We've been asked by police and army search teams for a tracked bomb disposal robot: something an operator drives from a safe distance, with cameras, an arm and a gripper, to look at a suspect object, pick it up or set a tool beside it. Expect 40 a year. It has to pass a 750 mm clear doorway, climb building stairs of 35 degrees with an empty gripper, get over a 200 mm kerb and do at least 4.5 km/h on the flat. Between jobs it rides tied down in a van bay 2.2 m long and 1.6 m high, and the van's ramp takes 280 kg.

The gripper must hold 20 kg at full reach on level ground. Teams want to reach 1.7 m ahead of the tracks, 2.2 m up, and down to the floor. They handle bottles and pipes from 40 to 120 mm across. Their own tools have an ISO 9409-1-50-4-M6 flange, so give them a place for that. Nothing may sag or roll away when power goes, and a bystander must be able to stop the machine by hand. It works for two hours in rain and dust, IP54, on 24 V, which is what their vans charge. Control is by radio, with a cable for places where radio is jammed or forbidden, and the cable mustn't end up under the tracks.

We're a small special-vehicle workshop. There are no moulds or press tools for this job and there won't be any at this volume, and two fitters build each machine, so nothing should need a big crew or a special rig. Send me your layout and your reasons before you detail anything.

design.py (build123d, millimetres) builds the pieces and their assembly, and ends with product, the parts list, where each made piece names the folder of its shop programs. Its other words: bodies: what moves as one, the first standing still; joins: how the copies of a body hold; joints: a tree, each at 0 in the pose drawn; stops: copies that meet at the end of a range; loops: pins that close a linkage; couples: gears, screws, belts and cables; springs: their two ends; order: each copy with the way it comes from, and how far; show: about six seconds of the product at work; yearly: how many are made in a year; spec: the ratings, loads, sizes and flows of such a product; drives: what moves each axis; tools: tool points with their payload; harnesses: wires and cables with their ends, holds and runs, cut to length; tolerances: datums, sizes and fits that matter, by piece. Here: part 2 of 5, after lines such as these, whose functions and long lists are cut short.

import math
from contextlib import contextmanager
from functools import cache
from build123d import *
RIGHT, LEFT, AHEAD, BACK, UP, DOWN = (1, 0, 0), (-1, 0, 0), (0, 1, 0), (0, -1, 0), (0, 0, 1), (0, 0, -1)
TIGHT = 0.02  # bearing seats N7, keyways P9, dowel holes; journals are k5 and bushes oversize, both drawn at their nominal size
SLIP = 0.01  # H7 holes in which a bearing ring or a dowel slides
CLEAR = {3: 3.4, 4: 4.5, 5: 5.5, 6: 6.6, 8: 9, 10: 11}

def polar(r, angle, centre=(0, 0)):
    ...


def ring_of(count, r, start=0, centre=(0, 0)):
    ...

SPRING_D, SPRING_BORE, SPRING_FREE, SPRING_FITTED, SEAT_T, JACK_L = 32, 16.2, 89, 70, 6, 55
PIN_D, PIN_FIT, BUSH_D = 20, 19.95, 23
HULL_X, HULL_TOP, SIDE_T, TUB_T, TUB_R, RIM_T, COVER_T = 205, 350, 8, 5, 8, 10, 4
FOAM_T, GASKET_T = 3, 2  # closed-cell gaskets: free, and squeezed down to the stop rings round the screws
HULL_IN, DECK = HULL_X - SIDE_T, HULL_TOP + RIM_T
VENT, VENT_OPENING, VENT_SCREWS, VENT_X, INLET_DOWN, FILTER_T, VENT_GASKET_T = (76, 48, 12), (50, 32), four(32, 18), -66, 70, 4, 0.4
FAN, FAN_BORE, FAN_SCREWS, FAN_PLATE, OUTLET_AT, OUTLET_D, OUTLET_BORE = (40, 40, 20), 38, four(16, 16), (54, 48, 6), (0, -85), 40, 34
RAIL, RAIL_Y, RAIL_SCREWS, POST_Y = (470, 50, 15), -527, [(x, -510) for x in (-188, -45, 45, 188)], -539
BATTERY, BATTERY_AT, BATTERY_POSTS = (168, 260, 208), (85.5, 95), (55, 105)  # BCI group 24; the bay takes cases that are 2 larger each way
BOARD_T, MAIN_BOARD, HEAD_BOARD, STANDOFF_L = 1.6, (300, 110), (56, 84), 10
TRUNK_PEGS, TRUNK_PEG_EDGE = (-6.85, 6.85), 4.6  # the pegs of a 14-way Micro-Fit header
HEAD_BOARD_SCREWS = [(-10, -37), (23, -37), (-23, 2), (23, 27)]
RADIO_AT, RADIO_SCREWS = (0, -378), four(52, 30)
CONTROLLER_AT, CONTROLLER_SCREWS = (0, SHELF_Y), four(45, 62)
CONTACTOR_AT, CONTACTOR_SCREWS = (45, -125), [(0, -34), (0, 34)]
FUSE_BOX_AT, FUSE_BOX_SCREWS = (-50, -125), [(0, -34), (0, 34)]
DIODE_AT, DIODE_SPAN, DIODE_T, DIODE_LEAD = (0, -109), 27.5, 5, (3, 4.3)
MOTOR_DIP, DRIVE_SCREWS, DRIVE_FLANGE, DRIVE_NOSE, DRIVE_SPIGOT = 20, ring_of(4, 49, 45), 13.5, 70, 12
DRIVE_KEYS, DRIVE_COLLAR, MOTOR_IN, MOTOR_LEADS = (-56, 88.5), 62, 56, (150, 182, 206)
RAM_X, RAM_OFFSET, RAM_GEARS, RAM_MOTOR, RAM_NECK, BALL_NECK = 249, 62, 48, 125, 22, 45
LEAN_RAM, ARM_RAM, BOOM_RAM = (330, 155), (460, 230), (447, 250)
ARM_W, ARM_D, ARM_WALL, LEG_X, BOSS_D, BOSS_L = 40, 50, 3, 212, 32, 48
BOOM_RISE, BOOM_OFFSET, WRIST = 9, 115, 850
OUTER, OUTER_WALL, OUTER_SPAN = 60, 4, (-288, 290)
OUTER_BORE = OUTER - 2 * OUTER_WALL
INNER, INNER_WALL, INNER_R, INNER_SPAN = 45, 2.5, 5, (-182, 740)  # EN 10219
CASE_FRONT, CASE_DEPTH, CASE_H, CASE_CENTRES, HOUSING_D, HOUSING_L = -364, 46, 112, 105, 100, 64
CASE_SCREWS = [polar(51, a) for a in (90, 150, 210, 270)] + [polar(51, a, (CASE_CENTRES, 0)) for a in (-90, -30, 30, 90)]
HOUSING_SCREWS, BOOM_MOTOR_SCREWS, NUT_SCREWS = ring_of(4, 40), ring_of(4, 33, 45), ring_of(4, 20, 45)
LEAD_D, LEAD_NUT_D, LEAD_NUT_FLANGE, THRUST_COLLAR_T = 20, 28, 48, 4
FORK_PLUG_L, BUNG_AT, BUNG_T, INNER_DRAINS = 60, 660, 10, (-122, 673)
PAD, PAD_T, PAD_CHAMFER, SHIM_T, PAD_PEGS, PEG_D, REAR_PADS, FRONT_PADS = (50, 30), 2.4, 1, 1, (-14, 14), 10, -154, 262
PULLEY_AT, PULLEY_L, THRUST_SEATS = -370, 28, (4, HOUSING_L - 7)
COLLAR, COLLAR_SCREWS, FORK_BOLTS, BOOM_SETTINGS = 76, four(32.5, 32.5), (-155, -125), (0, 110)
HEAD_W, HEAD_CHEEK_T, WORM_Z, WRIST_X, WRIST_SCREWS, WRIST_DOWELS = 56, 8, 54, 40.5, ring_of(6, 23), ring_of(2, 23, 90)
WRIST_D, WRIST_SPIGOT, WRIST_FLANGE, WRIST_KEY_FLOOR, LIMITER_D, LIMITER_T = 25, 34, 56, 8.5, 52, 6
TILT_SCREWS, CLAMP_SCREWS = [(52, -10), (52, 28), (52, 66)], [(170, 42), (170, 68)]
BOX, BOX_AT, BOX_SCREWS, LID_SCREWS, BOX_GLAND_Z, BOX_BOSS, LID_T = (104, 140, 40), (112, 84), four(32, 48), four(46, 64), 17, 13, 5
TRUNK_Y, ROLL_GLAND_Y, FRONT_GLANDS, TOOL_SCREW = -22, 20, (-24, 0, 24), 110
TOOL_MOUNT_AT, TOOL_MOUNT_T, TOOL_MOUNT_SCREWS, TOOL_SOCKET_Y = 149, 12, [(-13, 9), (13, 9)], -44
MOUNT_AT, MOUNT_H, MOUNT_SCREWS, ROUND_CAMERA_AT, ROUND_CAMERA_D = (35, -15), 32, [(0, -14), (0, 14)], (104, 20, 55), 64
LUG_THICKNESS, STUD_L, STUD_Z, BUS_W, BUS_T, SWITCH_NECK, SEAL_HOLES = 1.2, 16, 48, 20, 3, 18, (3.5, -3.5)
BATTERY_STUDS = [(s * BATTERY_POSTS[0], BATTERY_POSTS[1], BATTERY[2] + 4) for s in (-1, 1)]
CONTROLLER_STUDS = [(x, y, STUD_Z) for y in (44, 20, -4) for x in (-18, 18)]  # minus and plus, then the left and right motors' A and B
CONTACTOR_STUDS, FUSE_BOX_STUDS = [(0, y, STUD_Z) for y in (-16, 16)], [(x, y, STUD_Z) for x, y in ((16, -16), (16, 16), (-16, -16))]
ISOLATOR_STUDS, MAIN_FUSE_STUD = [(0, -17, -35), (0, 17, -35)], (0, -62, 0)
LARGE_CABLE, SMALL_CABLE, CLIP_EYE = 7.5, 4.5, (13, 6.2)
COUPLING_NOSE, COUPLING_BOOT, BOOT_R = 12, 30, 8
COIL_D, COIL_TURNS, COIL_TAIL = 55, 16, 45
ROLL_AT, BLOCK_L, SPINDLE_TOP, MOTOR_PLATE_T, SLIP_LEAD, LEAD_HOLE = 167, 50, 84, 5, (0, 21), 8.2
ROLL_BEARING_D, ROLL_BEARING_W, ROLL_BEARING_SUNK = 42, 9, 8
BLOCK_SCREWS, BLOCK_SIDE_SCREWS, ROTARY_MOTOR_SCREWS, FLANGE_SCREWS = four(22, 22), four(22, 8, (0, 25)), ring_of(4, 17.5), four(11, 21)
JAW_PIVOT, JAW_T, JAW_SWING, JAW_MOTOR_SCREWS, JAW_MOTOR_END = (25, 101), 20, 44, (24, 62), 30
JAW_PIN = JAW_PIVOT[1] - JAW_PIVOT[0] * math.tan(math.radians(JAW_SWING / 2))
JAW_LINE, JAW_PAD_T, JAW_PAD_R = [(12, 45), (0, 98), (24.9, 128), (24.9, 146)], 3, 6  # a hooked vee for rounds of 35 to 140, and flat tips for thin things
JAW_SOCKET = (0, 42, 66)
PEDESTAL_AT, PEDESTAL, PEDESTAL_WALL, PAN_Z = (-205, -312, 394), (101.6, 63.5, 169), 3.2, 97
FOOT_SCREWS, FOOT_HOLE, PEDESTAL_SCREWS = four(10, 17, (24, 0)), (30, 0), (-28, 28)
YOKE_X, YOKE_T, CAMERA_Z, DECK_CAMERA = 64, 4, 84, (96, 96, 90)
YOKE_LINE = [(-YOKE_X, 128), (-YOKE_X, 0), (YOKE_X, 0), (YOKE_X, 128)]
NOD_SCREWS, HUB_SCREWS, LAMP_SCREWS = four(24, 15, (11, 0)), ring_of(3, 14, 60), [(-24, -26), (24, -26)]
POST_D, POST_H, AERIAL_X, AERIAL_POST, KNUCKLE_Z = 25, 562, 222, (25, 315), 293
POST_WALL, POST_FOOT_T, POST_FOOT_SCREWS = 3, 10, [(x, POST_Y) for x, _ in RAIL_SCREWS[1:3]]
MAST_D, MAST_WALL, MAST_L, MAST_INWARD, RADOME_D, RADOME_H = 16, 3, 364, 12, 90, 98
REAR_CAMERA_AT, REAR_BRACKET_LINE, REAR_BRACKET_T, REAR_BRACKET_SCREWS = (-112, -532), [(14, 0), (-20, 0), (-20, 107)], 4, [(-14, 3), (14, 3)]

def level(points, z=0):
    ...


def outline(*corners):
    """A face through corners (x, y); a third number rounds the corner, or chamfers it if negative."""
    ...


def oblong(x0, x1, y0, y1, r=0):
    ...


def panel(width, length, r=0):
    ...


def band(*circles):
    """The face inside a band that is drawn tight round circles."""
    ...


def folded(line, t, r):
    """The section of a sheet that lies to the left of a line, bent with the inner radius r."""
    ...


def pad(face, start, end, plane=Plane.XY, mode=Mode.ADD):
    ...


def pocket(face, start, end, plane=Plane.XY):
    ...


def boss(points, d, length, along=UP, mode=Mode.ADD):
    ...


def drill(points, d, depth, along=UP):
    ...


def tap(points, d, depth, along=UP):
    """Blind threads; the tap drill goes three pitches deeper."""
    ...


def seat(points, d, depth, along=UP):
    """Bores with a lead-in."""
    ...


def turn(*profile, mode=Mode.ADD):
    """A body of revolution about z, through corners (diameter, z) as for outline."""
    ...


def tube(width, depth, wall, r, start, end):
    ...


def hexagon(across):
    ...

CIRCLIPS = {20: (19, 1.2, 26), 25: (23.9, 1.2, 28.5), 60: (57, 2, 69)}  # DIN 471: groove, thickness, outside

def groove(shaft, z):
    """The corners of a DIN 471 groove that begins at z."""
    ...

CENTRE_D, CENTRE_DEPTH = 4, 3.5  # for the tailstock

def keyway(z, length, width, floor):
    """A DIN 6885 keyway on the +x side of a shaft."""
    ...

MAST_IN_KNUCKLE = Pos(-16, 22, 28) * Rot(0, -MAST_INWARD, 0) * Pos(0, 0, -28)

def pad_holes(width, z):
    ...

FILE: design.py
@cache
def make_inner_boom():
    with BuildPart() as boom:
        tube(INNER, INNER, INNER_WALL, INNER_R, *INNER_SPAN)
        pad_holes(INNER, REAR_PADS)
        drill([(0, -INNER / 2, WRIST + z) for z in FORK_BOLTS], 8.4, INNER, AHEAD)
        drill([(0, 0, z) for z in INNER_DRAINS], 6, INNER, AHEAD)  # drains, for dew near the nut and for rain ahead of the bung
    return boom.part


@cache
def make_boom_bung():
    side = INNER - 2 * INNER_WALL + 1
    with BuildPart() as bung:  # 1 oversize and set in sealant, it closes the inner tube behind the fork
        pad(panel(side, side, INNER_R - INNER_WALL + 0.5), 0, BUNG_T)
    return bung.part


@cache
def make_slide_pad():
    with BuildPart() as slide:  # its pegs are pressed into the tube's wall
        pad(panel(*PAD, 3), -SHIM_T - PAD_T, -SHIM_T)
        chamfer(slide.edges().group_by(Axis.Z)[0], PAD_CHAMFER)
        boss([(x, 0, -SHIM_T) for x in PAD_PEGS], PEG_D + 0.04, 3)
    return slide.part


@cache
def make_pad_shim():
    with BuildPart() as shim:  # picked for each pair of tubes from 0.5 to 1.5 thick, in tenths, to leave 0.2 of play
        pad(panel(*PAD, 3), -SHIM_T, 0)
        drill([(x, 0, 0) for x in PAD_PEGS], PEG_D + 0.4, SHIM_T, DOWN)
    return shim.part


@cache
def make_boom_flange():
    with BuildPart() as flange:
        boss([(0, 0, 0)], HOUSING_D, 12)
        pocket(panel(OUTER_BORE + 0.2, OUTER_BORE + 0.2, 2), 0, 12)
        drill(level(HOUSING_SCREWS), 6, 12)
    return flange.part


def collar_sheet(t, opening, r, hole):
    with BuildPart() as sheet:
        pad(panel(COLLAR, COLLAR, 6), 0, t)
        pocket(panel(opening, opening, r), 0, t)
        drill(level(COLLAR_SCREWS), hole, t)
    return sheet.part


@cache
def make_boom_collar():
    with BuildPart() as collar:
        add(collar_sheet(12, OUTER + 0.4, 6, 4))
        drill([(-COLLAR / 2, 0, 6)], 5, COLLAR, RIGHT)
    return collar.part


@cache
def make_boom_wiper():
    return collar_sheet(2, INNER - 0.8, INNER_R, CLEAR[4])  # its lip presses on the tube


@cache
def make_wiper_plate():
    return collar_sheet(2, INNER + 5, 4, CLEAR[4])


@cache
def make_nut_plate():
    with BuildPart() as plate:
        pad(panel(INNER, INNER, INNER_R), 0, 6)
        drill([(0, 0, 0)], LEAD_NUT_D + 1, 6)
        drill(level(NUT_SCREWS), 4, 6)
    return plate.part


@cache
def make_screw_housing():
    front, bore = HOUSING_L + 3, 32 - TIGHT
    with BuildPart() as housing:  # two 7201 B bearings, back to back, take the screw's thrust
        turn((bore, -6, -0.5), (39.95, -6, -0.5), (39.95, 0), (HOUSING_D, 0, -1), (HOUSING_D, HOUSING_L, -1), (OUTER_BORE - 0.2, HOUSING_L), (OUTER_BORE - 0.2, front, -0.5), (bore, front, -0.5),
             (bore, THRUST_SEATS[1]), (28, THRUST_SEATS[1]), (28, THRUST_SEATS[0]), (bore, THRUST_SEATS[0]))
        drill(level(HOUSING_SCREWS), CLEAR[6], HOUSING_L)
    return housing.part


@cache
def make_screw_spacer():
    start, end = THRUST_SEATS
    with BuildPart() as spacer:  # the pulley's nut clamps the inner rings on it, not through the balls; faced to its housing for 0.02 of end float
        turn((12.2, start), (18, start), (18, end), (12.2, end))
    return spacer.part


@cache
def make_thrust_collar():
    with BuildPart() as collar:  # between the lead screw's shoulder and the front bearing's inner ring
        turn((12.1, 0), (18, 0), (18, THRUST_COLLAR_T), (12.1, THRUST_COLLAR_T))
    return collar.part


def case_oval(inset=0):
    r = CASE_H / 2 - inset
    return oblong(-r, CASE_CENTRES + r, -r, r, r)


@cache
def make_gear_case():
    with BuildPart() as case:
        pad(case_oval(), -CASE_DEPTH, 0)
        pocket(case_oval(10), -CASE_DEPTH, -8)
        drill([(0, 0, 0)], 40, 8, DOWN)
        drill([(CASE_CENTRES, 0, 0)], 42, 8, DOWN)  # the motor shifts 0.8 each way to tension the belt
        drill(level(HOUSING_SCREWS), CLEAR[6], 8, DOWN)
        drill([(CASE_CENTRES + x, y, 0) for x, y in BOOM_MOTOR_SCREWS], CLEAR[6], 8, DOWN)
        tap(level(CASE_SCREWS, -CASE_DEPTH), 4, 8)
    return case.part


@cache
def make_gear_case_lid():
    with BuildPart() as lid:
        pad(case_oval(), 0, COVER_T)
        drill(level(CASE_SCREWS), CLEAR[4], COVER_T)
    return lid.part


@cache
def make_gear_case_gasket():
    with BuildPart() as gasket:
        pad(case_oval(), 0, FOAM_T)
        pocket(case_oval(11), 0, FOAM_T)
        drill(level(CASE_SCREWS), 6, FOAM_T)
    return gasket.part


# ---------------------------------------------------------------- Head

@cache
def make_wrist_fork():
    gap, root, plug = HEAD_W / 2 + 0.5, INNER_SPAN[1] - WRIST, INNER / 2 - INNER_WALL - 0.2
    tail = root - FORK_PLUG_L
    with BuildPart() as fork:
        pad(outline((-plug, tail), (plug, tail), (plug, root + 7, 6.5), (WRIST_X, root + 7, 8), (WRIST_X, 30), (gap, 30), (gap, -87, 6.5),
                    (-gap, -87, 6.5), (-gap, 30), (-WRIST_X, 30), (-WRIST_X, root + 7, 8), (-plug, root + 7, 6.5)), -30, 30)
        pad(outline((tail, -plug, -1), (root + 7, -plug, 6.5), (root + 7, -30), (30, -30, 30), (30, 30, 30), (root + 7, 30), (root + 7, plug, 6.5), (tail, plug, -1)),
            -WRIST_X, WRIST_X, Plane.YZ, Mode.INTERSECT)
        for s in (-1, 1):  # the plug clears the tube's inside corners and its seam
            for low, high in ((plug - 3, 30), (-30, 3 - plug)):
                pocket(outline((s * (plug - 3), tail), (s * 30, tail), (s * 30, root + 7), (s * (plug - 3), root + 7, 6.5)), low, high)
        pocket(oblong(tail - 10, root + 6, -6.5, 6.5, 6.5), plug - 1.5, WRIST_X, Plane.YZ)
        drill([(0, 0, 0)], WRIST_SPIGOT, WRIST_X, RIGHT)
        drill([(0, 0, 0)], WRIST_D, WRIST_X, LEFT)
        drill([(0, y, z) for y, z in WRIST_SCREWS], 5, WRIST_X, RIGHT)
        drill([(0, y, z) for y, z in WRIST_DOWELS], 6 - TIGHT, WRIST_X, RIGHT)
        drill([(0, y, -plug) for y in FORK_BOLTS], 8.4, 2 * plug)
    return fork.part


@cache
def make_wrist_shaft():
    journal, spigot = WRIST_D - 0.03, WRIST_SPIGOT - 0.03
    with BuildPart() as shaft:
        turn((0, CENTRE_DEPTH - WRIST_X), (CENTRE_D, -WRIST_X), (journal, -WRIST_X, -1), (journal, 28.6), (spigot, 28.6, -0.5), (spigot, WRIST_X),
             (WRIST_FLANGE, WRIST_X), (WRIST_FLANGE, WRIST_X + 6, -1), (0, WRIST_X + 6))
        drill(level(WRIST_SCREWS, WRIST_X), CLEAR[5], 6)
        drill(level(WRIST_DOWELS, WRIST_X), 6, 6)  # the dowels carry the tilt torque
        keyway(0, 45, 8, WRIST_KEY_FLOOR)
    return shaft.part


@cache
def make_head_cheek():
    front, half, top = ROLL_AT + BLOCK_L - 2, HEAD_W / 2, BOX_AT[1]
    with BuildPart() as cheek:
        pad(outline((38, -10, 5), (55, -half, 5), (front, -half, 3), (front, half, 8), (BOX_AT[0] + BOX[1] / 2, top, 3), (38, top, 3)), 0, HEAD_CHEEK_T)
        pocket(oblong(76, 152, -10, 54, 12), 0, HEAD_CHEEK_T)
        drill(level(TILT_SCREWS), CLEAR[6], HEAD_CHEEK_T)
        drill([(ROLL_AT + y, z, 0) for z, y in BLOCK_SIDE_SCREWS] + level(CLAMP_SCREWS), CLEAR[5], HEAD_CHEEK_T)
        tap([(BOX_AT[0] + y, top, HEAD_CHEEK_T / 2) for _, y in BOX_SCREWS[:2]], 4, 8, BACK)
        tap([(TOOL_SCREW, -half, HEAD_CHEEK_T / 2)], 4, 12, AHEAD)
        drill([(TOOL_MOUNT_AT + y, z - half, 0) for y, z in TOOL_MOUNT_SCREWS], 6, HEAD_CHEEK_T)
    return cheek.part


@cache
def make_tool_mount():
    inside = HEAD_W / 2 + HEAD_CHEEK_T
    with BuildPart() as saddle:  # under the head, for a recoilless disruptor, a hook or an X-ray arm
        pad(panel(2 * inside + 16, 58, 3), -TOOL_MOUNT_T, 17)
        pocket(panel(2 * inside + 0.1, 60), 0, 17)
        drill([(-inside - 8, *p) for p in TOOL_MOUNT_SCREWS], CLEAR[6], 2 * inside + 16, RIGHT)
        seat([(0, 0, -TOOL_MOUNT_T)], 31.5, TOOL_MOUNT_T)  # ISO 9409-1-50-4-M6
        drill(level(ring_of(4, 25, 45), -TOOL_MOUNT_T), 6, TOOL_MOUNT_T)
        drill([(25, 0, -TOOL_MOUNT_T)], 6.01, TOOL_MOUNT_T)
    return saddle.part


@cache
def make_head_box():
    x, y, h = BOX[0] / 2, BOX[1] / 2, BOX[2]
    notch = [(x - 5, y - 12, 5.5), (x - 12, y - 12, 1.5), (x - 12, y - 5, 5.5)]
    with BuildPart() as box:
        pad(panel(*BOX[:2], 6), 0, h)
        pocket(outline(*[(i * u, j * v, r) for i, j in ((1, 1), (-1, 1), (-1, -1), (1, -1)) for u, v, r in notch[::i * j]]), 6, h)
        boss(level(HEAD_BOARD_SCREWS), 7, BOX_BOSS)
        tap(level(HEAD_BOARD_SCREWS, BOX_BOSS), 3, 6, DOWN)
        tap(level(LID_SCREWS, h), 4, 8, DOWN)
        drill(level(BOX_SCREWS), CLEAR[4], 6)
        drill([(-x, TRUNK_Y, BOX_GLAND_Z)], 16, 5, RIGHT)
        drill([(-x, ROLL_GLAND_Y, BOX_GLAND_Z), (x - 5, 0, BOX_GLAND_Z), (x - 5, TOOL_SOCKET_Y, BOX_GLAND_Z)], 12, 5, RIGHT)
        drill([(u, y, BOX_GLAND_Z) for u in FRONT_GLANDS], 12, 5, BACK)
    return box.part


@cache
def make_head_gasket():
    with BuildPart() as gasket:
        pad(panel(*BOX[:2], 6), 0, FOAM_T)
        pocket(panel(BOX[0] - 10, BOX[1] - 10, -12), 0, FOAM_T)
        drill(level(LID_SCREWS), 6, FOAM_T)
    return gasket.part


@cache
def make_head_lid():
    with BuildPart() as lid:
        pad(panel(*BOX[:2], 6), 0, LID_T)
        drill(level(LID_SCREWS), CLEAR[4], LID_T)
        with Locations(MOUNT_AT):
            drill(level(MOUNT_SCREWS), CLEAR[6], LID_T)
    return lid.part


@cache
def make_head_board():
    with BuildPart() as board:
        pad(panel(*HEAD_BOARD), 0, BOARD_T)
        drill(level(HEAD_BOARD_SCREWS), 3.2, BOARD_T)
        drill([(TRUNK_PEG_EDGE - HEAD_BOARD[0] / 2, TRUNK_Y + y, 0) for y in TRUNK_PEGS], 3, BOARD_T)
    return board.part


@cache
def make_camera_mount():
    with BuildPart() as mount:
        turn((0, 0), (70, 0), (88, 6), (88, 16, 2), (56, 24), (56, MOUNT_H), (0, MOUNT_H))
        drill(level(MOUNT_SCREWS), CLEAR[6], MOUNT_H)
    return mount.part


@cache
def make_camera_clamp():
    foot, r = HEAD_W / 2 + HEAD_CHEEK_T - ROUND_CAMERA_AT[0], ROUND_CAMERA_D / 2
    with BuildPart() as clamp:
        boss([(0, 0, -6)], ROUND_CAMERA_D + 10, 12)
        pad(oblong(foot, 0, -20, 20), -6, 6)
        pad(oblong(-10, 10, -r - 16, 0, 2), -6, 6)
        drill([(0, 0, -6)], ROUND_CAMERA_D, 12)
        pocket(oblong(-2.5, 2.5, -r - 16, 0), -6, 6)
        drill([(0, -r - 10, 0)], CLEAR[4], 10, RIGHT)
        drill([(0, -r - 10, 0)], 4, 10, LEFT)
        tap([(foot, z - ROUND_CAMERA_AT[2], 0) for _, z in CLAMP_SCREWS], 5, 10, RIGHT)
    return clamp.part


@cache
def make_bearing_block():
    with BuildPart() as block:  # two 6905 bearings: the front one bears 2.9 of its 4.5 kN when the tilt's limiter slips
        pad(panel(HEAD_W, HEAD_W, 2), 0, BLOCK_L)
        drill([(0, 0, 0)], 38, BLOCK_L)
        drill([(0, 0, 0)], ROLL_BEARING_D + 8, ROLL_BEARING_SUNK)
        seat([(0, 0, ROLL_BEARING_SUNK)], ROLL_BEARING_D + SLIP, ROLL_BEARING_W)  # the rear outer ring slides, so that no pressing force passes through the balls
        seat([(0, 0, BLOCK_L)], ROLL_BEARING_D - TIGHT, ROLL_BEARING_W, DOWN)
        tap(level(BLOCK_SCREWS), 4, 8)
        tap(level(BLOCK_SCREWS, BLOCK_L), 4, 8, DOWN)
        for s in (-1, 1):
            tap([(s * HEAD_W / 2, y, z) for y, z in BLOCK_SIDE_SCREWS], 5, 10, (-s, 0, 0))
    return block.part


@cache
def make_motor_plate():
    with BuildPart() as plate:
        pad(panel(HEAD_W - 1, HEAD_W - 1, 3), -MOTOR_PLATE_T, 0)
        drill([(0, 0, 0)], 22.4, MOTOR_PLATE_T, DOWN)
        drill(level(BLOCK_SCREWS + ROTARY_MOTOR_SCREWS), CLEAR[4], MOTOR_PLATE_T, DOWN)
    return plate.part


@cache
def make_spindle():
    under = SPINDLE_TOP - 8
    with BuildPart() as spindle:
        turn((10, 3, -0.5), (25, 3, -0.8), *groove(25, 6.7), (25, BLOCK_L), (28, BLOCK_L), (28, under), (HEAD_W, under), (HEAD_W, SPINDLE_TOP, -0.5), (19.9, SPINDLE_TOP),
             (19.9, SPINDLE_TOP + 2, -0.5), (15, SPINDLE_TOP + 2), (15, 24), (10, 24))
        pocket(oblong(0, 6.4, -1.5, 1.5), 3, 24)  # DIN 6885 3 x 3
        drill(level(FLANGE_SCREWS, under), 5, 8)
        drill(level([SLIP_LEAD], under), LEAD_HOLE, 8)
    return spindle.part


@cache
def make_gripper_body():
    x, z = JAW_PIVOT
    with BuildPart() as body:
        pad(outline((-20, 8), (20, 8), (20, 62, 12), (x + 11, 78, 8), (x + 11, z + 11, 10), (-x - 11, z + 11, 10), (-x - 11, 78, 8), (-20, 62, 12)), -16, 16, Plane.XZ)
        pad(panel(40, HEAD_W), 0, 8)
        pocket(oblong(-14.2, 14.2, 10.8, 75.2, 5.2), -16, 12, Plane.XZ)
        pocket(oblong(-6, 6, 70, z + 11), -16, 6, Plane.XZ)
        pocket(oblong(-JAW_T / 2 - 0.2, JAW_T / 2 + 0.2, 78, z + 30, 6.2), -50, 50, Plane.YZ)
        drill([(s * x, -16, z) for s in (-1, 1)], 8 - TIGHT, 32, AHEAD)
        drill([(0, -16, h) for h in JAW_MOTOR_SCREWS], CLEAR[4], 4, AHEAD)
        drill([(0, 0, 0)], 20, 2.5)
        drill(level(FLANGE_SCREWS), CLEAR[5], 8)
        drill(level([SLIP_LEAD]), LEAD_HOLE, 8)
    return body.part


@cache
def make_jaw():
    half, lever = JAW_T / 2, Rot(0, 0, -JAW_SWING / 2)
    with BuildPart() as jaw:
        pad(outline((-11, -11, 10), (9, -11, 9), (9, 52), *[(x - JAW_PAD_T / 2, y) for x, y in JAW_LINE[1:]], (12, JAW_LINE[-1][1], 4), (-19, 102, 25), (-11, 30, 60)), -half, half)
        pocket(folded(JAW_LINE, JAW_PAD_T, JAW_PAD_R), -half, half)
        pad(lever * outline((0, -8), (32, -8, 2), (32, 8, 2), (8, 8, 4), (2, 16), (0, 16)), 4.5, half)
        pocket(lever * oblong(21, 40, -3.05, 3.05, 3.05), 4.5, half)
        drill([(0, 0, -half)], 8.05, JAW_T)
    return jaw.part


@cache
def make_jaw_pad():
    with BuildPart() as grip:  # it lines the vee and the tip
        pad(folded(JAW_LINE, JAW_PAD_T, JAW_PAD_R), -JAW_T / 2, JAW_T / 2)
    return grip.part


# ---------------------------------------------------------------- Deck camera, posts and aerial

@cache
def make_pedestal_foot():
    (width, depth, _), drop = PEDESTAL, DECK - PEDESTAL_AT[2]
    inside = 2 * PEDESTAL_WALL + 0.4
    with BuildPart() as foot:
        pad(panel(width, depth, 5), -6, 0)
        pad(oblong(-20, width / 2, -depth / 2, depth / 2, 5), drop, -6)
        pad(panel(width - inside, depth - inside, 3), 0, 14)
        pocket(panel(86, 46, 7), 0, 14)
        drill(level([FOOT_HOLE]), 18, -drop, DOWN)
        drill([(-32, 0, 0)], CLEAR[6], 6, DOWN)  # drain
        drill(level(FOOT_SCREWS), CLEAR[6], -drop, DOWN)
        drill(level(FOOT_SCREWS), 11, 14, DOWN)
        drill([(x, -depth / 2, 7) for x in PEDESTAL_SCREWS], 5, depth, AHEAD)
    return foot.part


@cache
def make_pedestal():
    width, depth, height = PEDESTAL
    with BuildPart() as column:
        tube(width, depth, PEDESTAL_WALL, 5, 0, height)
        drill([(x, -depth / 2, 7) for x in PEDESTAL_SCREWS], CLEAR[5], depth, AHEAD)
        drill([(x, 0, PAN_Z + z) for x, z in BLOCK_SIDE_SCREWS], CLEAR[5], depth, AHEAD)
    return column.part


@cache
def make_pedestal_cap():
    with BuildPart() as cap:
        pad(panel(*PEDESTAL[:2], 5), 0, 3)
        drill([(0, 0, 0)], HEAD_W + 2, 3)
    return cap.part


@cache
def make_camera_yoke():
    top = YOKE_LINE[0][1]
    with BuildPart() as yoke:
        pad(folded(YOKE_LINE, YOKE_T, 5), -30, 30, Plane.XZ)
        pad(outline((-30, 0), (30, 0), (30, top, 12), (-30, top, 12)), -YOKE_X, YOKE_X, Plane.YZ, Mode.INTERSECT)
        drill([(0, 0, 0)], 20.2, YOKE_T)
        drill(level(FLANGE_SCREWS), CLEAR[5], YOKE_T)
        drill([(0, -SLIP_LEAD[1], 0)], LEAD_HOLE, YOKE_T)
        drill([(-YOKE_X, 0, CAMERA_Z)], 10, 2 * YOKE_X, RIGHT)
        drill([(-YOKE_X, y, CAMERA_Z + z) for z, y in NOD_SCREWS], 4, YOKE_T, RIGHT)
    return yoke.part


@cache
def make_camera_hub():
    with BuildPart() as hub:
        turn((8, 0), (36, 0), (36, 3), (18, 3), (18, 10.7, -0.5), (8, 10.7, -0.5))
        drill(level(HUB_SCREWS), CLEAR[3], 3)
        drill([(0, 0, 6.5)], 4, 9, RIGHT)
    return hub.part


@cache
def make_fairlead_post():
    with BuildPart() as post:  # it yields at a pull of 600 N; the cable's plug lets go at 200
        boss([(0, 0, 0)], POST_D, POST_H)
        drill([(0, 0, 0)], POST_D - 2 * POST_WALL, POST_H)
        drill([(0, -POST_D / 2, POST_H - 12)], 4 - TIGHT, POST_D, AHEAD)
    return post.part


@cache
def make_post_foot():
    with BuildPart() as foot:  # the post passes through it, and is welded on both faces
        pad(oblong(-60, 60, -24, 44, 8), 0, POST_FOOT_T)
        drill([(0, 0, 0)], POST_D + 0.2, POST_FOOT_T)
        drill([(x, y - POST_Y, 0) for x, y in POST_FOOT_SCREWS + RAIL_SCREWS[1:3]], CLEAR[8], POST_FOOT_T)
    return foot.part


@cache
def make_fairlead_eye():
    with BuildPart() as eye:  # it holds the control cable clear of the tracks
        with BuildSketch(Plane.XZ):
            with Locations((0, 42)):
                SlotOverall(100, 76)
                SlotOverall(64, 40, mode=Mode.SUBTRACT)
        extrude(amount=9, both=True)
        fillet([e for f in eye.faces().filter_by(Axis.Y) for e in f.edges()], 7)
        turn((0, -24), (35, -24, 1), (35, 4, 3), (14, 12), (0, 12))
        drill([(0, 0, 0)], POST_D + 0.4, 24, DOWN)
        drill([(0, -17.5, -12)], 4.2, 35, AHEAD)
    return eye.part


@cache
def make_rear_camera_bracket():
    back, top = REAR_BRACKET_LINE[-1]
    with BuildPart() as bracket:
        pad(folded(REAR_BRACKET_LINE[::-1], REAR_BRACKET_T, 5), -24, 24, Plane.YZ)
        drill(level(REAR_BRACKET_SCREWS), CLEAR[5], REAR_BRACKET_T)
        drill([(x, back, top - 10) for x, _ in REAR_BRACKET_SCREWS], CLEAR[4], REAR_BRACKET_T, AHEAD)
    return bracket.part


@cache
def make_aerial_post():
    side, height = AERIAL_POST
    with BuildPart() as post:
        pad(panel(side, side), 0, height)
        tap([(0, 0, 0)], 10, 20)
        drill([(-side / 2, 0, KNUCKLE_Z)], CLEAR[8], side, RIGHT)
    return post.part


@cache
def make_mast_knuckle():
    with BuildPart() as knuckle:
        pad(oblong(-12, 37, -16, 28, 5), -28, 0, Plane.YZ)
        drill([(0, 0, 0)], 8, 28, LEFT)
        with Locations(MAST_IN_KNUCKLE):
            drill([(0, 0, 0)], MAST_D + 0.2, 40)
            Cone(0, MAST_D / 2 + 0.1, 4.87, align=(Align.CENTER, Align.CENTER, Align.MAX), mode=Mode.SUBTRACT)
            drill([(0, 0, 0)], 9, 25, DOWN)
            drill([(0, 0, 15)], 4, 15, AHEAD)
    return knuckle.part


@cache
def make_mast():
    with BuildPart() as mast:
        turn((MAST_D - 2 * MAST_WALL, 0), (MAST_D, 0), (MAST_D, MAST_L), (MAST_D - 2 * MAST_WALL, MAST_L))
    return mast.part


@cache
def make_radome_base():
    with BuildPart() as base:
        turn((MAST_D + 0.2, -20, -0.5), (30, -20, -1), (30, -6), (RADOME_D + 4, -4), (RADOME_D + 4, 0), (RADOME_D - 6.5, 0), (RADOME_D - 6.5, 9, -0.5), (10, 9), (10, 0), (MAST_D + 0.2, 0))
        drill([(0, 0, -13)], 4, 15, AHEAD)
        for s in (-1, 1):
            tap([(0, s * (RADOME_D / 2 - 3), 4.5)], 3, 8, (0, -s, 0))
    return base.part


@cache
def make_radome():
    with BuildPart() as cap:
        turn((RADOME_D - 6, 0), (RADOME_D, 0), (RADOME_D, RADOME_H, 6), (0, RADOME_H), (0, RADOME_H - 3), (RADOME_D - 6, RADOME_H - 3, 3))
        drill([(0, -RADOME_D / 2, 4.5)], CLEAR[3], RADOME_D, AHEAD)
    return cap.part


FLAG_T, FLAG_R, FLAG_LINE = 0.5, 60, [(-6, 0), (50, 0), (95, -12), (140, -1), (185, -12)]


@cache
def make_flag():
    with BuildPart() as flag:  # it hangs in waves, and its fly droops
        pad(folded(FLAG_LINE, FLAG_T, FLAG_R), -220, 0)
        pad(outline((-6, 0), (-6, -150), (185, -200), (185, -170), (160, -75), (70, -14)), -40, 40, Plane.XZ, Mode.INTERSECT)
    return flag.part


# ---------------------------------------------------------------- Standard parts

CAP_HEADS = {3: (5.5, 2.5), 4: (7, 3), 5: (8.5, 4), 6: (10, 5), 8: (13, 6), 10: (16, 8)}  # ISO 4762: head, key
BUTTON_HEADS = {3: (5.7, 2), 4: (7.6, 2.5), 5: (9.5, 3), 6: (10.5, 4), 8: (14, 5), 10: (17.5, 6)}  # ISO 7380: head, key
BONDED_SEALS = {4: (4.5, 5.4, 7), 6: (6.7, 8.25, 11)}  # inside of the lip, inside and outside of the ring
NUTS = {4: (7, 2.2, 3.2), 6: (10, 3.2, 5.2), 8: (13, 4, 6.8), 10: (16, 5, 8.4)}  # across flats, thin and full height


@cache
def make_cap_screw(d, length):
    head, key = CAP_HEADS[d]
    with BuildPart() as screw:
        turn((0, -length), (d, -length, -0.5), (d, 0), (head, 0), (head, d, -0.08 * d), (0, d))
        pocket(hexagon(key), 0.45 * d, d)
    return screw.part


@cache
def make_button_screw(d, length):
    head, key = BUTTON_HEADS[d]
    with BuildPart() as screw:
        turn((0, -length), (d, -length, -0.5), (d, 0), (head, 0), (head, 0.55 * d, 0.47 * d), (0, 0.55 * d))
        pocket(hexagon(key), 0.22 * d, d)
    return screw.part


@cache
def make_set_screw(d, length):
    with BuildPart() as screw:
        turn((0, -length), (d, -length, -0.45), (d, 0), (0, 0))
        pocket(hexagon(d / 2), -d / 2, 0)
    return screw.part

@cache
def make_idler_spring():
    with BuildPart() as spring:  # its coils are drawn as a tube of the fitted length
        turn((SPRING_BORE, 0), (SPRING_D, 0), (SPRING_D, SPRING_FITTED), (SPRING_BORE, SPRING_FITTED))
    return spring.part


@cache
def make_nut(d, kind):
    across, thin, full = NUTS[d]
    with BuildPart() as nut:
        pad(hexagon(across), 0, thin if kind == "thin" else full)
        if kind == "lock":
            boss([(0, 0, full)], 0.9 * across, max(0.3 * d, 1.8))
        drill([(0, 0, 0)], d, 2 * d)
    return nut.part


@cache
def make_bonded_seal(d):
    return make_sleeve(*BONDED_SEALS[d][1:], 1)


@cache
def make_bonded_seal_lip(d):
    bore, web, _ = BONDED_SEALS[d]
    with BuildPart() as lip:  # free: it is squeezed down to its ring
        turn((bore, -0.15), (web, -0.15), (web, 1.15), (bore, 1.15))
    return lip.part


@cache
def make_terminal_nut():
    with BuildPart() as nut:  # DIN 6923 M8
        turn((0, 0), (17.9, 0), (17.9, 1.2), (13, 2.4), (0, 2.4))
        pad(hexagon(13), 0, 8)
        drill([(0, 0, 0)], 8, 8)
    return nut.part


@cache
def make_terminal_cap():
    with BuildPart() as cap:  # it grips the nut's corners
        turn((14.7, 2.4), (18, 2.4), (18, 17, 2), (0, 17), (0, 15.5), (14.7, 15.5))
    return cap.part


@cache
def make_battery_vent():
    width, height, depth = VENT
    with BuildPart() as vent:
        pad(panel(width, height, 5), VENT_GASKET_T, 3)
        pad(panel(width - 22, height - 4, 4), VENT_GASKET_T, depth)
        pocket(panel(*VENT_OPENING, 5), 0, FILTER_T)
        for y in (-12, -4, 4, 12):
            pocket(Pos(0, y) * panel(VENT_OPENING[0] - 2, 5.5, 2), 0, depth)
        drill(level(VENT_SCREWS), CLEAR[4], 3)
    return vent.part


@cache
def make_vent_gasket():
    with BuildPart() as gasket:  # its screws squeeze it by 0.1
        pad(panel(*VENT[:2], 5), -0.1, VENT_GASKET_T)
        pocket(panel(*VENT_OPENING, 5), -0.1, VENT_GASKET_T)
        drill(level(VENT_SCREWS, -0.1), CLEAR[4], 3)
    return gasket.part


@cache
def make_vent_filter():
    with BuildPart() as mat:
        pad(panel(*VENT_OPENING, 5), 0, FILTER_T)
    return mat.part


@cache
def make_vent_fan():
    with BuildPart() as fan:  # its rotor is drawn as a hub on four struts
        pad(panel(*FAN[:2], 3), 0, FAN[2])
        drill([(0, 0, 0)], FAN_BORE, FAN[2])
        boss([(0, 0, 0)], 22, FAN[2] - 2)
        for size in ((FAN[0], 2), (2, FAN[1])):
            pad(panel(*size), 0, 3)
        drill(level(FAN_SCREWS), CLEAR[3], FAN[2])
    return fan.part


@cache
def make_mushroom_vent():
    bore, ledge = OUTLET_BORE, OUTLET_BORE - 3
    with BuildPart() as vent:  # the air leaves through a mat between two ledges, and by eight ports under the cap
        turn((bore, -13), (OUTLET_D, -13, -0.5), (OUTLET_D, 0), (52, 0), (52, 3), (OUTLET_D, 3), (OUTLET_D, 25), (58, 25), (58, 10), (62, 10), (62, 28, 4), (0, 28), (0, 25), (bore, 25),
             (bore, FILTER_T + 1), (ledge, FILTER_T + 1), (ledge, FILTER_T), (bore, FILTER_T), (bore, 0), (ledge, 0), (ledge, -1), (bore, -1))
        for out in ring_of(8, 1, 22.5):
            drill([(0, 0, 18)], 12, OUTLET_D / 2 + 1, (*out, 0))
    return vent.part


@cache
def make_outlet_filter():
    with BuildPart() as mat:
        boss([(0, 0, 0)], OUTLET_BORE, FILTER_T)
    return mat.part


@cache
def make_vent_nut():
    with BuildPart() as nut:
        pad(hexagon(50), 0, 7)
        drill([(0, 0, 0)], OUTLET_D, 7)
    return nut.part


@cache
def make_blanking_plug():
    with BuildPart() as plug:
        turn((0, -6), (16, -6, -0.5), (16, 0), (0, 0))
        pad(hexagon(19), 0, 4)
    return plug.part


@cache
def make_sleeve(bore, outside, length, flange=0, flange_t=0):
    """A washer, bearing ring, seal, standoff or bush; a flange lies above its length."""
    with BuildPart() as sleeve:
        boss([(0, 0, 0)], outside, length)
        if flange:
            boss([(0, 0, length)], flange, flange_t)
        drill([(0, 0, 0)], bore, length + flange_t)
    return sleeve.part


@cache
def make_dowel(d, length):
    with BuildPart() as dowel:
        turn((0, 0), (d, 0, -0.4), (d, length, -0.4), (0, length))
    return dowel.part


@cache
def make_circlip(shaft):
    bore, t, outside = CIRCLIPS[shaft]
    with BuildPart() as clip:
        boss([(0, 0, 0)], outside, t)
        pad(oblong(-5, 5, -bore / 2 - 4.5, 0, 1.5), 0, t)
        drill([(0, 0, 0)], bore, t)
        drill([(x, -bore / 2 - 2.2, 0) for x in (-3, 3)], 2, t)
        pocket(oblong(-1, 1, -outside, 0), 0, t)
    return clip.part


@cache
def make_key(width, height, length):
    with BuildPart() as key:
        pad(panel(width, length, width / 2), 0, height)
    return key.part


@cache
def make_gland(thread, cable):
    with BuildPart() as gland:  # its sealing ring and insert are drawn as one with it
        turn((0, -6), (thread, -6, -0.5), (thread, 7), (thread + 2.6, 7), (thread + 2.6, 22, 3), (0, 22))
        pad(hexagon(thread + 3), 0, 4)
        pad(hexagon(thread + 3), 8, 15)
        drill([(0, 0, -6)], cable, 28)
        drill([(0, 0, -6)], thread - 4, 18)
    return gland.part


@cache
def make_cable_clip():
    with BuildPart() as clip:  # the cable runs along y
        boss([(CLIP_EYE[0], -6, CLIP_EYE[1])], 12, 12, AHEAD)
        pad(oblong(-6, CLIP_EYE[0], -6, 6, 1), 0, 3)
        drill([(CLIP_EYE[0], -6, CLIP_EYE[1])], LARGE_CABLE, 12, AHEAD)
        drill([(0, 0, 0)], CLEAR[5], 3)
    return clip.part


@cache
def make_cable_seal():
    with BuildPart() as seal:  # its 18 hole squeezes it by a tenth
        turn((0, 0), (19.5, 0, -1.5), (19.5, RIM_T), (0, RIM_T))
        drill([(0, y, 0) for y in SEAL_HOLES], SMALL_CABLE, RIM_T)
    return seal.part


@cache
def make_wing_screw():
    with BuildPart() as screw:  # it takes the bracket of a hook or probe
        turn((0, -10), (4, -10, -0.5), (4, 0), (13, 0), (13, 36, 2), (0, 36))
        pad(outline((-6, 22), (6, 22), (19, 30, 3), (19, 42, 4), (0, 35), (-19, 42, 4), (-19, 30, 3)), -2.5, 2.5, Plane.XZ)
    return screw.part


@cache
def make_tube_plug():
    with BuildPart() as plug:
        pad(panel(ARM_W, ARM_D, 5), 0, 3)
        tube(ARM_W - 2 * ARM_WALL, ARM_D - 2 * ARM_WALL, 2, 2, -12, 0)
    return plug.part


@cache
def make_reel_screw():
    with BuildPart() as screw:  # ISO 7379 12 x 45
        turn((0, -16), (10, -16, -0.6), (10, 0), (12, 0), (12, 45), (18, 45), (18, 53, -0.8), (0, 53))
        pocket(hexagon(6), 48, 53)
    return screw.part


@cache
def make_clamp_lever():
    with BuildPart() as lever:
        turn((0, 0), (10, 0, -0.6), (10, 20), (19, 20), (19, 34), (15, 44, 2), (0, 44))
        pad(outline((0, 30), (78, 52, 3), (78, 59, 3), (0, 42)), -5, 5, Plane.XZ)
    return lever.part


RIVET_NUT_D = 5  # thread
RIVET_NUT_BODY = 6.9  # body diameter
RIVET_NUT_HEAD = 10  # head diameter
RIVET_NUT_HT = 1  # head thickness
RIVET_NUT_L = 13  # whole length before setting
RIVET_NUT_TL = 5.5  # threaded length, at the far end
RIVET_NUT_NECK = 5.6  # bore of the thin-walled neck


def make_rivet_nut_nut():
    with BuildPart() as nut:
        Cylinder(RIVET_NUT_HEAD / 2, RIVET_NUT_HT, align=(Align.CENTER, Align.CENTER, Align.MIN))
        Cylinder(RIVET_NUT_BODY / 2, RIVET_NUT_L - RIVET_NUT_HT, align=(Align.CENTER, Align.CENTER, Align.MAX))
        chamfer(nut.faces().sort_by(Axis.Z)[0].edges(), 0.4)
        with Locations((0, 0, (RIVET_NUT_HT - RIVET_NUT_L) / 2 - 0.3)):
            with PolarLocations(RIVET_NUT_BODY / 2, 24):  # straight knurl
                Box(0.3, 0.06 * RIVET_NUT_BODY, RIVET_NUT_L - RIVET_NUT_HT - 0.6, mode=Mode.SUBTRACT)
        Cylinder(RIVET_NUT_D / 2, 3 * RIVET_NUT_L, mode=Mode.SUBTRACT)
        with Locations((0, 0, RIVET_NUT_HT - RIVET_NUT_L + RIVET_NUT_TL)):  # the neck that folds
            Cylinder(RIVET_NUT_NECK / 2, RIVET_NUT_L, align=(Align.CENTER, Align.CENTER, Align.MIN), mode=Mode.SUBTRACT)
    return nut.part


SHAFT_SEAL_D = 30  # shaft diameter
SHAFT_SEAL_OD = 47  # outer diameter, of the housing's bore
SHAFT_SEAL_W = 7  # width
SHAFT_SEAL_DUST = 1  # dust lips: 0 for type A, 1 for type AS


def make_shaft_seal_seal():
    r, h, w = SHAFT_SEAL_D / 2, (SHAFT_SEAL_OD - SHAFT_SEAL_D) / 2, SHAFT_SEAL_W  # h is the room between shaft and housing
    ring = [(0.93, 0), (1, 0.1), (1, 0.9), (0.93, 1), (0.76, 1), (0.72, 0.95), (0.72, 0.28)]
    # the lip touches the shaft at 0.72 of the width: steep (45 deg) on the oil side, shallow (25 deg) on the air side
    lip = [(0.3, 0.28), (0.25, 0.42), (0.3, 0.56), (0.3, 0.76), (0.36, 0.8), (0.36, 0.88), (0.3, 0.95), (0.23, 0.95), (0, 0.72), (0.205, 0.28), (0.22, 0)]
    with BuildPart() as seal:
        with BuildSketch(Plane.XZ):
            with BuildLine():
                Polyline(*[(r + a * h, b * w) for a, b in ring], *[(r + a * w, b * w) for a, b in lip], close=True)
            make_face()
            with Locations((r + 0.34 * w, 0.66 * w)):
                Circle(0.07 * w)  # the garter spring, in its groove, a little to the air side of the edge
            if SHAFT_SEAL_DUST:
                with BuildLine():
                    Polyline(*[(r + a * w, b * w) for a, b in [(0.25, 0.02), (0.25, 0.2), (0, 0.1), (0, 0.04)]], close=True)
                make_face()
        revolve(axis=Axis.Z)
    return seal.part


FLANGED_BUSH_BORE = 20  # shaft diameter
FLANGED_BUSH_OD = 23  # housing bore
FLANGED_BUSH_L = 16.5  # length in all, flange included
FLANGED_BUSH_FLANGE = 30  # flange diameter
FLANGED_BUSH_T = 1.5  # flange thickness
FLANGED_BUSH_CH = 1.2  # length of the lead-in outside


def make_flanged_bush_bush():
    with BuildPart() as bush:
        with Locations((0, 0, FLANGED_BUSH_T - FLANGED_BUSH_L)):
            Cylinder(FLANGED_BUSH_OD / 2, FLANGED_BUSH_L, align=(Align.CENTER, Align.CENTER, Align.MIN))
        chamfer(bush.edges().filter_by(GeomType.CIRCLE).sort_by(Axis.Z)[0], FLANGED_BUSH_CH, FLANGED_BUSH_CH * math.tan(math.radians(30)), reference=bush.faces().filter_by(GeomType.CYLINDER)[0])
        Cylinder(FLANGED_BUSH_FLANGE / 2, FLANGED_BUSH_T, align=(Align.CENTER, Align.CENTER, Align.MIN))
        Cylinder(FLANGED_BUSH_BORE / 2, 3 * FLANGED_BUSH_L, mode=Mode.SUBTRACT)
        rims = bush.edges().filter_by(GeomType.CIRCLE)
        chamfer(rims.group_by(Axis.Z)[-1].sort_by(SortBy.RADIUS)[0], 0.3 * FLANGED_BUSH_T)
        fillet(rims.group_by(Axis.Z)[-1].sort_by(SortBy.RADIUS)[-1], 0.2 * FLANGED_BUSH_T)
    return bush.part


# ---------------------------------------------------------------- Bought drives

def ram_eye(z, ball):
    """An actuator's eye about y: a plain one, or the race of a ball."""
    if ball:
        boss([(0, -6, z)], 44, 12, AHEAD)
        with Locations((0, 0, z)):
            Sphere(17.05, rotation=(90, 0, 0), mode=Mode.SUBTRACT)
    else:
        boss([(0, -10, z)], 34, 20, AHEAD)
        drill([(0, -10, z)], PIN_D, 20, AHEAD)


def ram_case(closed, socket_behind=False, ball=False):
    """The rear pin lies along y and the rod points to +z; the motor lies at +x, or at -x beside ball eyes."""
    low, turned = BALL_NECK if ball else RAM_NECK, Rot(0, 0, 180 * ball)
    top, motor = low + RAM_GEARS, polar(RAM_OFFSET, 180 * ball)
    with BuildPart() as case:
        pad(turned * band(((0, 0), 28), ((RAM_OFFSET, 0), 32)), low, top)
        fillet(case.edges().group_by(Axis.Z)[0] + case.edges().group_by(Axis.Z)[-1], 4)
        boss(level([motor], top), 54, RAM_MOTOR)
        fillet(case.edges().group_by(Axis.Z)[-1], 6)
        boss(level([motor], top + RAM_MOTOR - 24), 57, 5)
        boss(level([motor], low - 8 if socket_behind else top + RAM_MOTOR), 14, 8)
        turn((0, top), (42, top), (42, closed - 60), (38, closed - 60), (38, closed - 42, 3), (0, closed - 42))
        drill([(0, 0, low + 9)], 25.2, closed)
        pad(panel(26, 12 if ball else 20), 0, low)
        ram_eye(0, ball)
    return case.part


def ram_rod(closed, ball=False):
    with BuildPart() as rod:
        low = (BALL_NECK if ball else RAM_NECK) + 10
        turn((0, low), (25, low), (25, closed - 34, -2), (0, closed - 34))
        pad(panel(16, 12), closed - 34, closed)
        ram_eye(closed, ball)
    return rod.part


@cache
def make_lean_actuator():
    return ram_case(LEAN_RAM[0])


@cache
def make_lean_actuator_rod():
    return ram_rod(LEAN_RAM[0])


@cache
def make_arm_actuator():
    return ram_case(ARM_RAM[0], socket_behind=True)


@cache
def make_arm_actuator_rod():
    return ram_rod(ARM_RAM[0])


@cache
def make_boom_actuator():
    return ram_case(BOOM_RAM[0], ball=True)


@cache
def make_boom_actuator_rod():
    return ram_rod(BOOM_RAM[0], ball=True)


@cache
def make_boom_actuator_ball():
    with BuildPart() as ball:
        Sphere(17)
        boss([(0, 0, -19.8)], 23, 39.6)
        drill([(0, 0, -20)], PIN_D, 40)
    return ball.part


@cache
def make_track_motor():
    with BuildPart() as motor:  # bevel gearbox, motor, brake and encoder cap in a row
        turn((0, -2 * MOTOR_IN), (122, -2 * MOTOR_IN, 8), (122, 0, 2), (62, 0), (62, -7), (40.2, -7), (40.2, -79.8), (46.2, -79.8), (46.2, -90), (0, -90))
        for start, length, d in ((40, 45, 96), (85, 130, 88), (215, 32, 82), (247, 13, 56)):
            boss([(start, 0, -MOTOR_IN)], d, length, RIGHT)
        boss([(x, 0, -MOTOR_IN) for x in MOTOR_LEADS], 16, 50, DOWN)
        drill(level(DRIVE_SCREWS), 8, 16, DOWN)
    return motor.part


def keyed_sleeve(bore, key_w, key_top, start, end):
    with BuildPart() as sleeve:
        turn((bore, start, -0.5), (40, start), (40, end), (bore, end, -0.5))
        pocket(oblong(0, key_top, -key_w / 2, key_w / 2), start, end)
    return sleeve.part


@cache
def make_track_motor_output():
    with BuildPart() as output:
        add(keyed_sleeve(25, 8, 15.8, -89.8, -7))
        boss([(0, 0, -89.8)], 46, 9.8)
    return output.part


@cache
def make_tilt_motor():
    half = HEAD_W / 2
    with BuildPart() as motor:
        boss([(-half, 0, 0)], 92, HEAD_W, RIGHT)
        pad(outline((0, -half), (62, -half, 3), (62, WORM_Z + 23, 3), (-34, WORM_Z + 23, 12), (-34, 0)), -half, half, Plane.YZ)
        boss([(0, 62, WORM_Z)], 44, 110, AHEAD)
        boss([(0, 172, WORM_Z)], 12, 6, AHEAD)
        drill([(-half, 0, 0)], 40.1, HEAD_W, RIGHT)
        drill([(-half, 0, 0)], LIMITER_D + 0.2, LIMITER_T, RIGHT)
        for s in (-1, 1):
            drill([(s * half, y, z) for y, z in TILT_SCREWS], 6, 14, (-s, 0, 0))
    return motor.part


@cache
def make_tilt_motor_output():
    end = HEAD_W / 2 + 0.4
    with BuildPart() as output:  # the worm wheel drives it by friction cones, which the ring nut's disc springs press
        add(keyed_sleeve(WRIST_D, 8, 15.8, -end, end))
        turn((40, -HEAD_W / 2), (LIMITER_D, -HEAD_W / 2), (LIMITER_D, LIMITER_T - 0.1 - HEAD_W / 2), (40, LIMITER_T - 0.1 - HEAD_W / 2))
    return output.part


@cache
def make_rotary_motor():
    with BuildPart() as motor:
        turn((0, -90), (38, -90, 2), (38, -42), (42, -42), (42, 0), (22, 0), (22, 2), (10.1, 2), (10.1, -14.9), (16.2, -14.9), (16.2, -20), (0, -20))
        boss([(0, 0, -55)], 10, 21, RIGHT)
        drill(level(ROTARY_MOTOR_SCREWS), 4, 9, DOWN)
    return motor.part


@cache
def make_rotary_motor_shaft():
    with BuildPart() as shaft:  # with its key
        turn((0, -19.9), (16, -19.9), (16, -15), (9.97, -15), (9.97, 28, -0.5), (0, 28))
        pad(oblong(-1.5, 1.5, 9, 27, 1.5), 3, 6.2, Plane.YZ)
    return shaft.part


@cache
def make_slip_ring():
    with BuildPart() as stator:
        pad(panel(HEAD_W - 1, HEAD_W - 1, 4), 0, 2)
        boss([(0, 0, 0)], 52, 21)
        boss([(0, 0, 12)], 10, 27, RIGHT)
        drill([(0, 0, 0)], 35, 21)
        drill(level(BLOCK_SCREWS), CLEAR[4], 2)
    return stator.part


@cache
def make_slip_ring_rotor():
    with BuildPart() as rotor:
        turn((28.05, 1), (34.8, 1), (34.8, 21.2), (50, 21.2), (50, 25), (28.05, 25))
    return rotor.part


@cache
def make_jaw_actuator():
    with BuildPart() as case:
        pad(oblong(-14, 14, 11, 75, 5.2), -12, 12, Plane.XZ)
        boss([(0, 24, JAW_MOTOR_END)], 28, 75 - JAW_MOTOR_END)
        pad(oblong(-8.5, 8.5, 12, 24), 63, 75)
        boss([JAW_SOCKET], 8, 8, BACK)
        drill([(0, 0, 30)], 8.1, 45)
        drill([(0, -12, z) for z in JAW_MOTOR_SCREWS], 4, 7, AHEAD)
    return case.part


@cache
def make_jaw_actuator_rod():
    with BuildPart() as rod:
        boss([(0, 0, 31)], 8, JAW_PIN - 31)
        boss([(0, -4.2, JAW_PIN)], 11, 8.4, AHEAD)
        drill([(0, -4.2, JAW_PIN)], 6, 8.4, AHEAD)
    return rod.part


def pulley_journal():
    """The corners of a shaft end that takes a pulley and its nut, below z = 0."""
    return (0, -PULLEY_L - 10), (10, -PULLEY_L - 10, -0.6), (10, 0.5 - PULLEY_L), (12, 0.5 - PULLEY_L)


@cache
def make_boom_motor():
    with BuildPart() as motor:
        turn((16.2, -4), (39.95, -4, -0.5), (39.95, 0), (82, 0), (82, 70), (88, 70), (88, 235, 12), (30, 245), (0, 245), (0, 30), (16.2, 30))
        boss([(0, 0, 205)], 14, 52, AHEAD)
        boss([(0, 0, 205)], 16, 51, BACK)  # brush cap
        drill(level(BOOM_MOTOR_SCREWS), 5, 10)
    return motor.part


@cache
def make_boom_motor_shaft():
    with BuildPart() as shaft:
        turn(*pulley_journal(), (12, 0), (16, 0), (16, 35.8), (0, 35.8))
        keyway(-PULLEY_L / 2, 18, 4, 3.5)
    return shaft.part


@cache
def make_lead_screw():
    shoulder = HOUSING_L + 9 + THRUST_COLLAR_T
    with BuildPart() as screw:  # Tr 20 x 4, ISO 2904: its 15.5 root leaves a whole shoulder; the nut is still on it when the pads meet and stop the boom
        turn(*pulley_journal(), (12, shoulder), (LEAD_D, shoulder), (LEAD_D, 575, -1), (0, 575))
        keyway(-PULLEY_L / 2, 18, 4, 3.5)
    return screw.part


@cache
def make_lead_nut():
    with BuildPart() as nut:
        turn((LEAD_D + 0.1, -7), (LEAD_NUT_FLANGE, -7), (LEAD_NUT_FLANGE, 0), (LEAD_NUT_D, 0), (LEAD_NUT_D, 28, -0.5), (LEAD_D + 0.1, 28))
        drill(level(NUT_SCREWS), CLEAR[4], 7, DOWN)
    return nut.part


@cache
def make_pulley():
    with BuildPart() as pulley:  # HTD 5M, 30 teeth, drawn at the tips of its teeth
        turn((12.02, -PULLEY_L), (52, -PULLEY_L), (52, -27), (46.6, -27), (46.6, -10), (52, -10), (52, -9), (26, -9), (26, -1), (17, -1), (17, 0), (12.02, 0))
        pocket(oblong(0, 7.8, -2, 2), -PULLEY_L, 0)
    return pulley.part


@cache
def make_timing_belt():
    with BuildPart() as belt:
        pad(band(((0, 0), 25.1), ((CASE_CENTRES, 0), 25.1)), -26, -11)
        pocket(band(((0, 0), 23.3), ((CASE_CENTRES, 0), 23.3)), -26, -11)
    return belt.part


@cache
def make_nod_motor():
    with BuildPart() as motor:
        pad(oblong(-18, 40, -20, 20, 4), -26, 0)
        boss([(40, 0, -15)], 29, 52, RIGHT)
        boss([(12, 0, -13)], 10, 24, AHEAD)
        drill([(0, 0, 0)], 8.1, 22, DOWN)
        drill(level(NOD_SCREWS), CLEAR[4], 26, DOWN)
    return motor.part


@cache
def make_nod_motor_shaft():
    with BuildPart() as shaft:
        turn((0, -21.9), (7.97, -21.9), (7.97, 15, -0.4), (0, 15))
        pocket(oblong(3, 5, -4, 4), 5, 15)
    return shaft.part


# ---------------------------------------------------------------- Bought electrics

def studs(points, out=UP, base=6):
    boss(points, 18, base, -Vector(out))
    boss(points, 8, STUD_L, out)


@cache
def make_battery():
    width, length, height = BATTERY
    with BuildPart() as battery:
        pad(panel(width, length, 6), 0, height)
        chamfer(battery.edges().group_by(Axis.Z)[0], 4)
        for y in (-55, 55):  # two handles, sunk in the lid
            pocket(Pos(-5, y) * panel(90, 64, 8), height - 35, height)
            boss([(-50, y, height - 7)], 14, 90, RIGHT)
        studs(BATTERY_STUDS)
    return battery.part


@cache
def make_main_fuse():
    with BuildPart() as fuse:  # its tongue goes on the battery's post
        pad(oblong(-9, 9, -14, 9, 3), 0, LUG_THICKNESS)
        pad(oblong(-12, 12, -50, -12, 3), -4, 10)
        pad(oblong(-12, 12, MAIN_FUSE_STUD[1] - 10, -40, 3), -4, -1)
        drill([(0, 0, 0)], 8.4, LUG_THICKNESS)
        studs([MAIN_FUSE_STUD], base=4)
    return fuse.part


def flanged_case(size, flange, screws):
    pad(panel(*flange, 4), 0, 3)
    pad(panel(*size[:2], 4), 0, size[2])
    drill(level(screws), CLEAR[4], 3)


@cache
def make_radio():
    with BuildPart() as radio:
        flanged_case((92, 76, 38), (116, 76), RADIO_SCREWS)
        boss([(36, 0, 38)], 6.3, 6)
        for x in (-35, 0):
            pad(Pos(x, 0) * panel(18, 9), 38, 44)
    return radio.part


@cache
def make_track_controller():
    with BuildPart() as controller:
        flanged_case((104, 112, STUD_Z - 6), (104, 136), CONTROLLER_SCREWS)
        studs(CONTROLLER_STUDS)
        for x, y in ((-28, -32), (28, -32), (0, -46)):
            pad(Pos(x, y) * panel(23, 12), STUD_Z - 6, STUD_Z)
    return controller.part


@cache
def make_contactor():
    with BuildPart() as contactor:
        flanged_case((52, 54, STUD_Z - 4), (30, 80), CONTACTOR_SCREWS)
        studs(CONTACTOR_STUDS)
    return contactor.part


@cache
def make_return_diode():
    with BuildPart() as diode:  # PowerTab case: the base is the cathode, the tab the anode
        pad(oblong(-7.8, 7.8, -15, 5, 1), 0, DIODE_T)
        pad(oblong(-6, 6, -DIODE_SPAN - 6, -15), *DIODE_LEAD)
        drill([(0, 0, 0), (0, -DIODE_SPAN, 0)], 4.2, DIODE_T)
    return diode.part


@cache
def make_fuse_box():
    with BuildPart() as box:
        flanged_case((60, 56, STUD_Z - 6), (30, 80), FUSE_BOX_SCREWS)
        studs(FUSE_BOX_STUDS)
    return box.part


@cache
def make_stop_button():
    with BuildPart() as button:
        turn((0, -SWITCH_NECK), (22, -SWITCH_NECK), (22, 0), (29.5, 0), (29.5, 11), (20, 13), (20, 20), (40, 20), (40, 39, 9), (0, 39))
    return button.part


@cache
def make_stop_contacts():
    with BuildPart() as block:
        pad(panel(32, 40, 2), -36, 0)
        turn((22, 0), (30, 0), (30, RIM_T), (22, RIM_T))
        drill([(0, 0, 0)], 22, 6, DOWN)
    return block.part


@cache
def make_isolator_knob():
    with BuildPart() as knob:
        turn((0, -SWITCH_NECK), (22, -SWITCH_NECK), (22, 0), (44, 0), (44, 14, 3), (0, 14))
        pad(panel(44, 10, 4), 14, 32)
    return knob.part


@cache
def make_isolator():
    with BuildPart() as switch:
        pad(panel(50, 56, 4), -32, 0)
        turn((22, 0), (30, 0), (30, RIM_T), (22, RIM_T))
        drill([(0, 0, 0)], 22, 6, DOWN)
        studs(ISOLATOR_STUDS, DOWN)
    return switch.part


@cache
def make_socket():
    with BuildPart() as socket:
        turn((0, -14), (20, -14, -0.5), (20, 0), (34, 0), (34, 3), (28, 3), (28, 18, 2), (0, 18))
    return socket.part


@cache
def make_tool_socket():
    with BuildPart() as socket:
        turn((0, -6), (12, -6, -0.5), (12, 3), (15, 3), (15, 16, 2), (0, 16))
        pad(hexagon(15), 0, 3)
    return socket.part


@cache
def make_key_switch():
    with BuildPart() as switch:
        turn((0, -20), (20, -20, -0.5), (20, 0), (24, 0), (24, 4, -1.5), (0, 4))
        pocket(panel(2, 8), -12, 4)
    return switch.part


@cache
def make_safety_key():
    with BuildPart() as key:  # with its lanyard, which is drawn stiff
        pad(panel(2, 8), -12, 8)
        boss([(-2, 0, 16)], 20, 4, RIGHT)
        pad(oblong(-6, 6, -82, -4, 6), 14.5, 17.5)
        pocket(oblong(-3, 3, -79, -11, 3), 14.5, 17.5)
    return key.part


@cache
def make_lead_coupling():
    with BuildPart() as coupling:  # an M17 socket, with the boot from which the coil leaves
        turn((0, -COUPLING_BOOT), (12, -COUPLING_BOOT), (21, -16), (21, 0), (20, 0), (20, COUPLING_NOSE, -0.5), (0, COUPLING_NOSE))
        pad(hexagon(24), -4, 0)
        with Locations((0, 0, -COUPLING_BOOT)):
            Sphere(BOOT_R)
    return coupling.part


@cache
def make_coiled_lead():
    length = math.dist(*COIL_ENDS)
    pitch = (length - 2 * COIL_TAIL) / COIL_TURNS
    with BuildPart() as lead:
        with BuildLine() as path:
            turns = [Helix(pitch, pitch, (COIL_D - LARGE_CABLE) / 2, (0, 0, COIL_TAIL + k * pitch)) for k in range(COIL_TURNS)]
            Spline((0, 0, 0), turns[0] @ 0, tangents=(UP, turns[0] % 0))
            Spline(turns[-1] @ 1, (0, 0, length), tangents=(turns[-1] % 1, UP))
        with BuildSketch():
            Circle(LARGE_CABLE / 2)
        sweep(path=path.wire(), clean=False)
    return lead.part
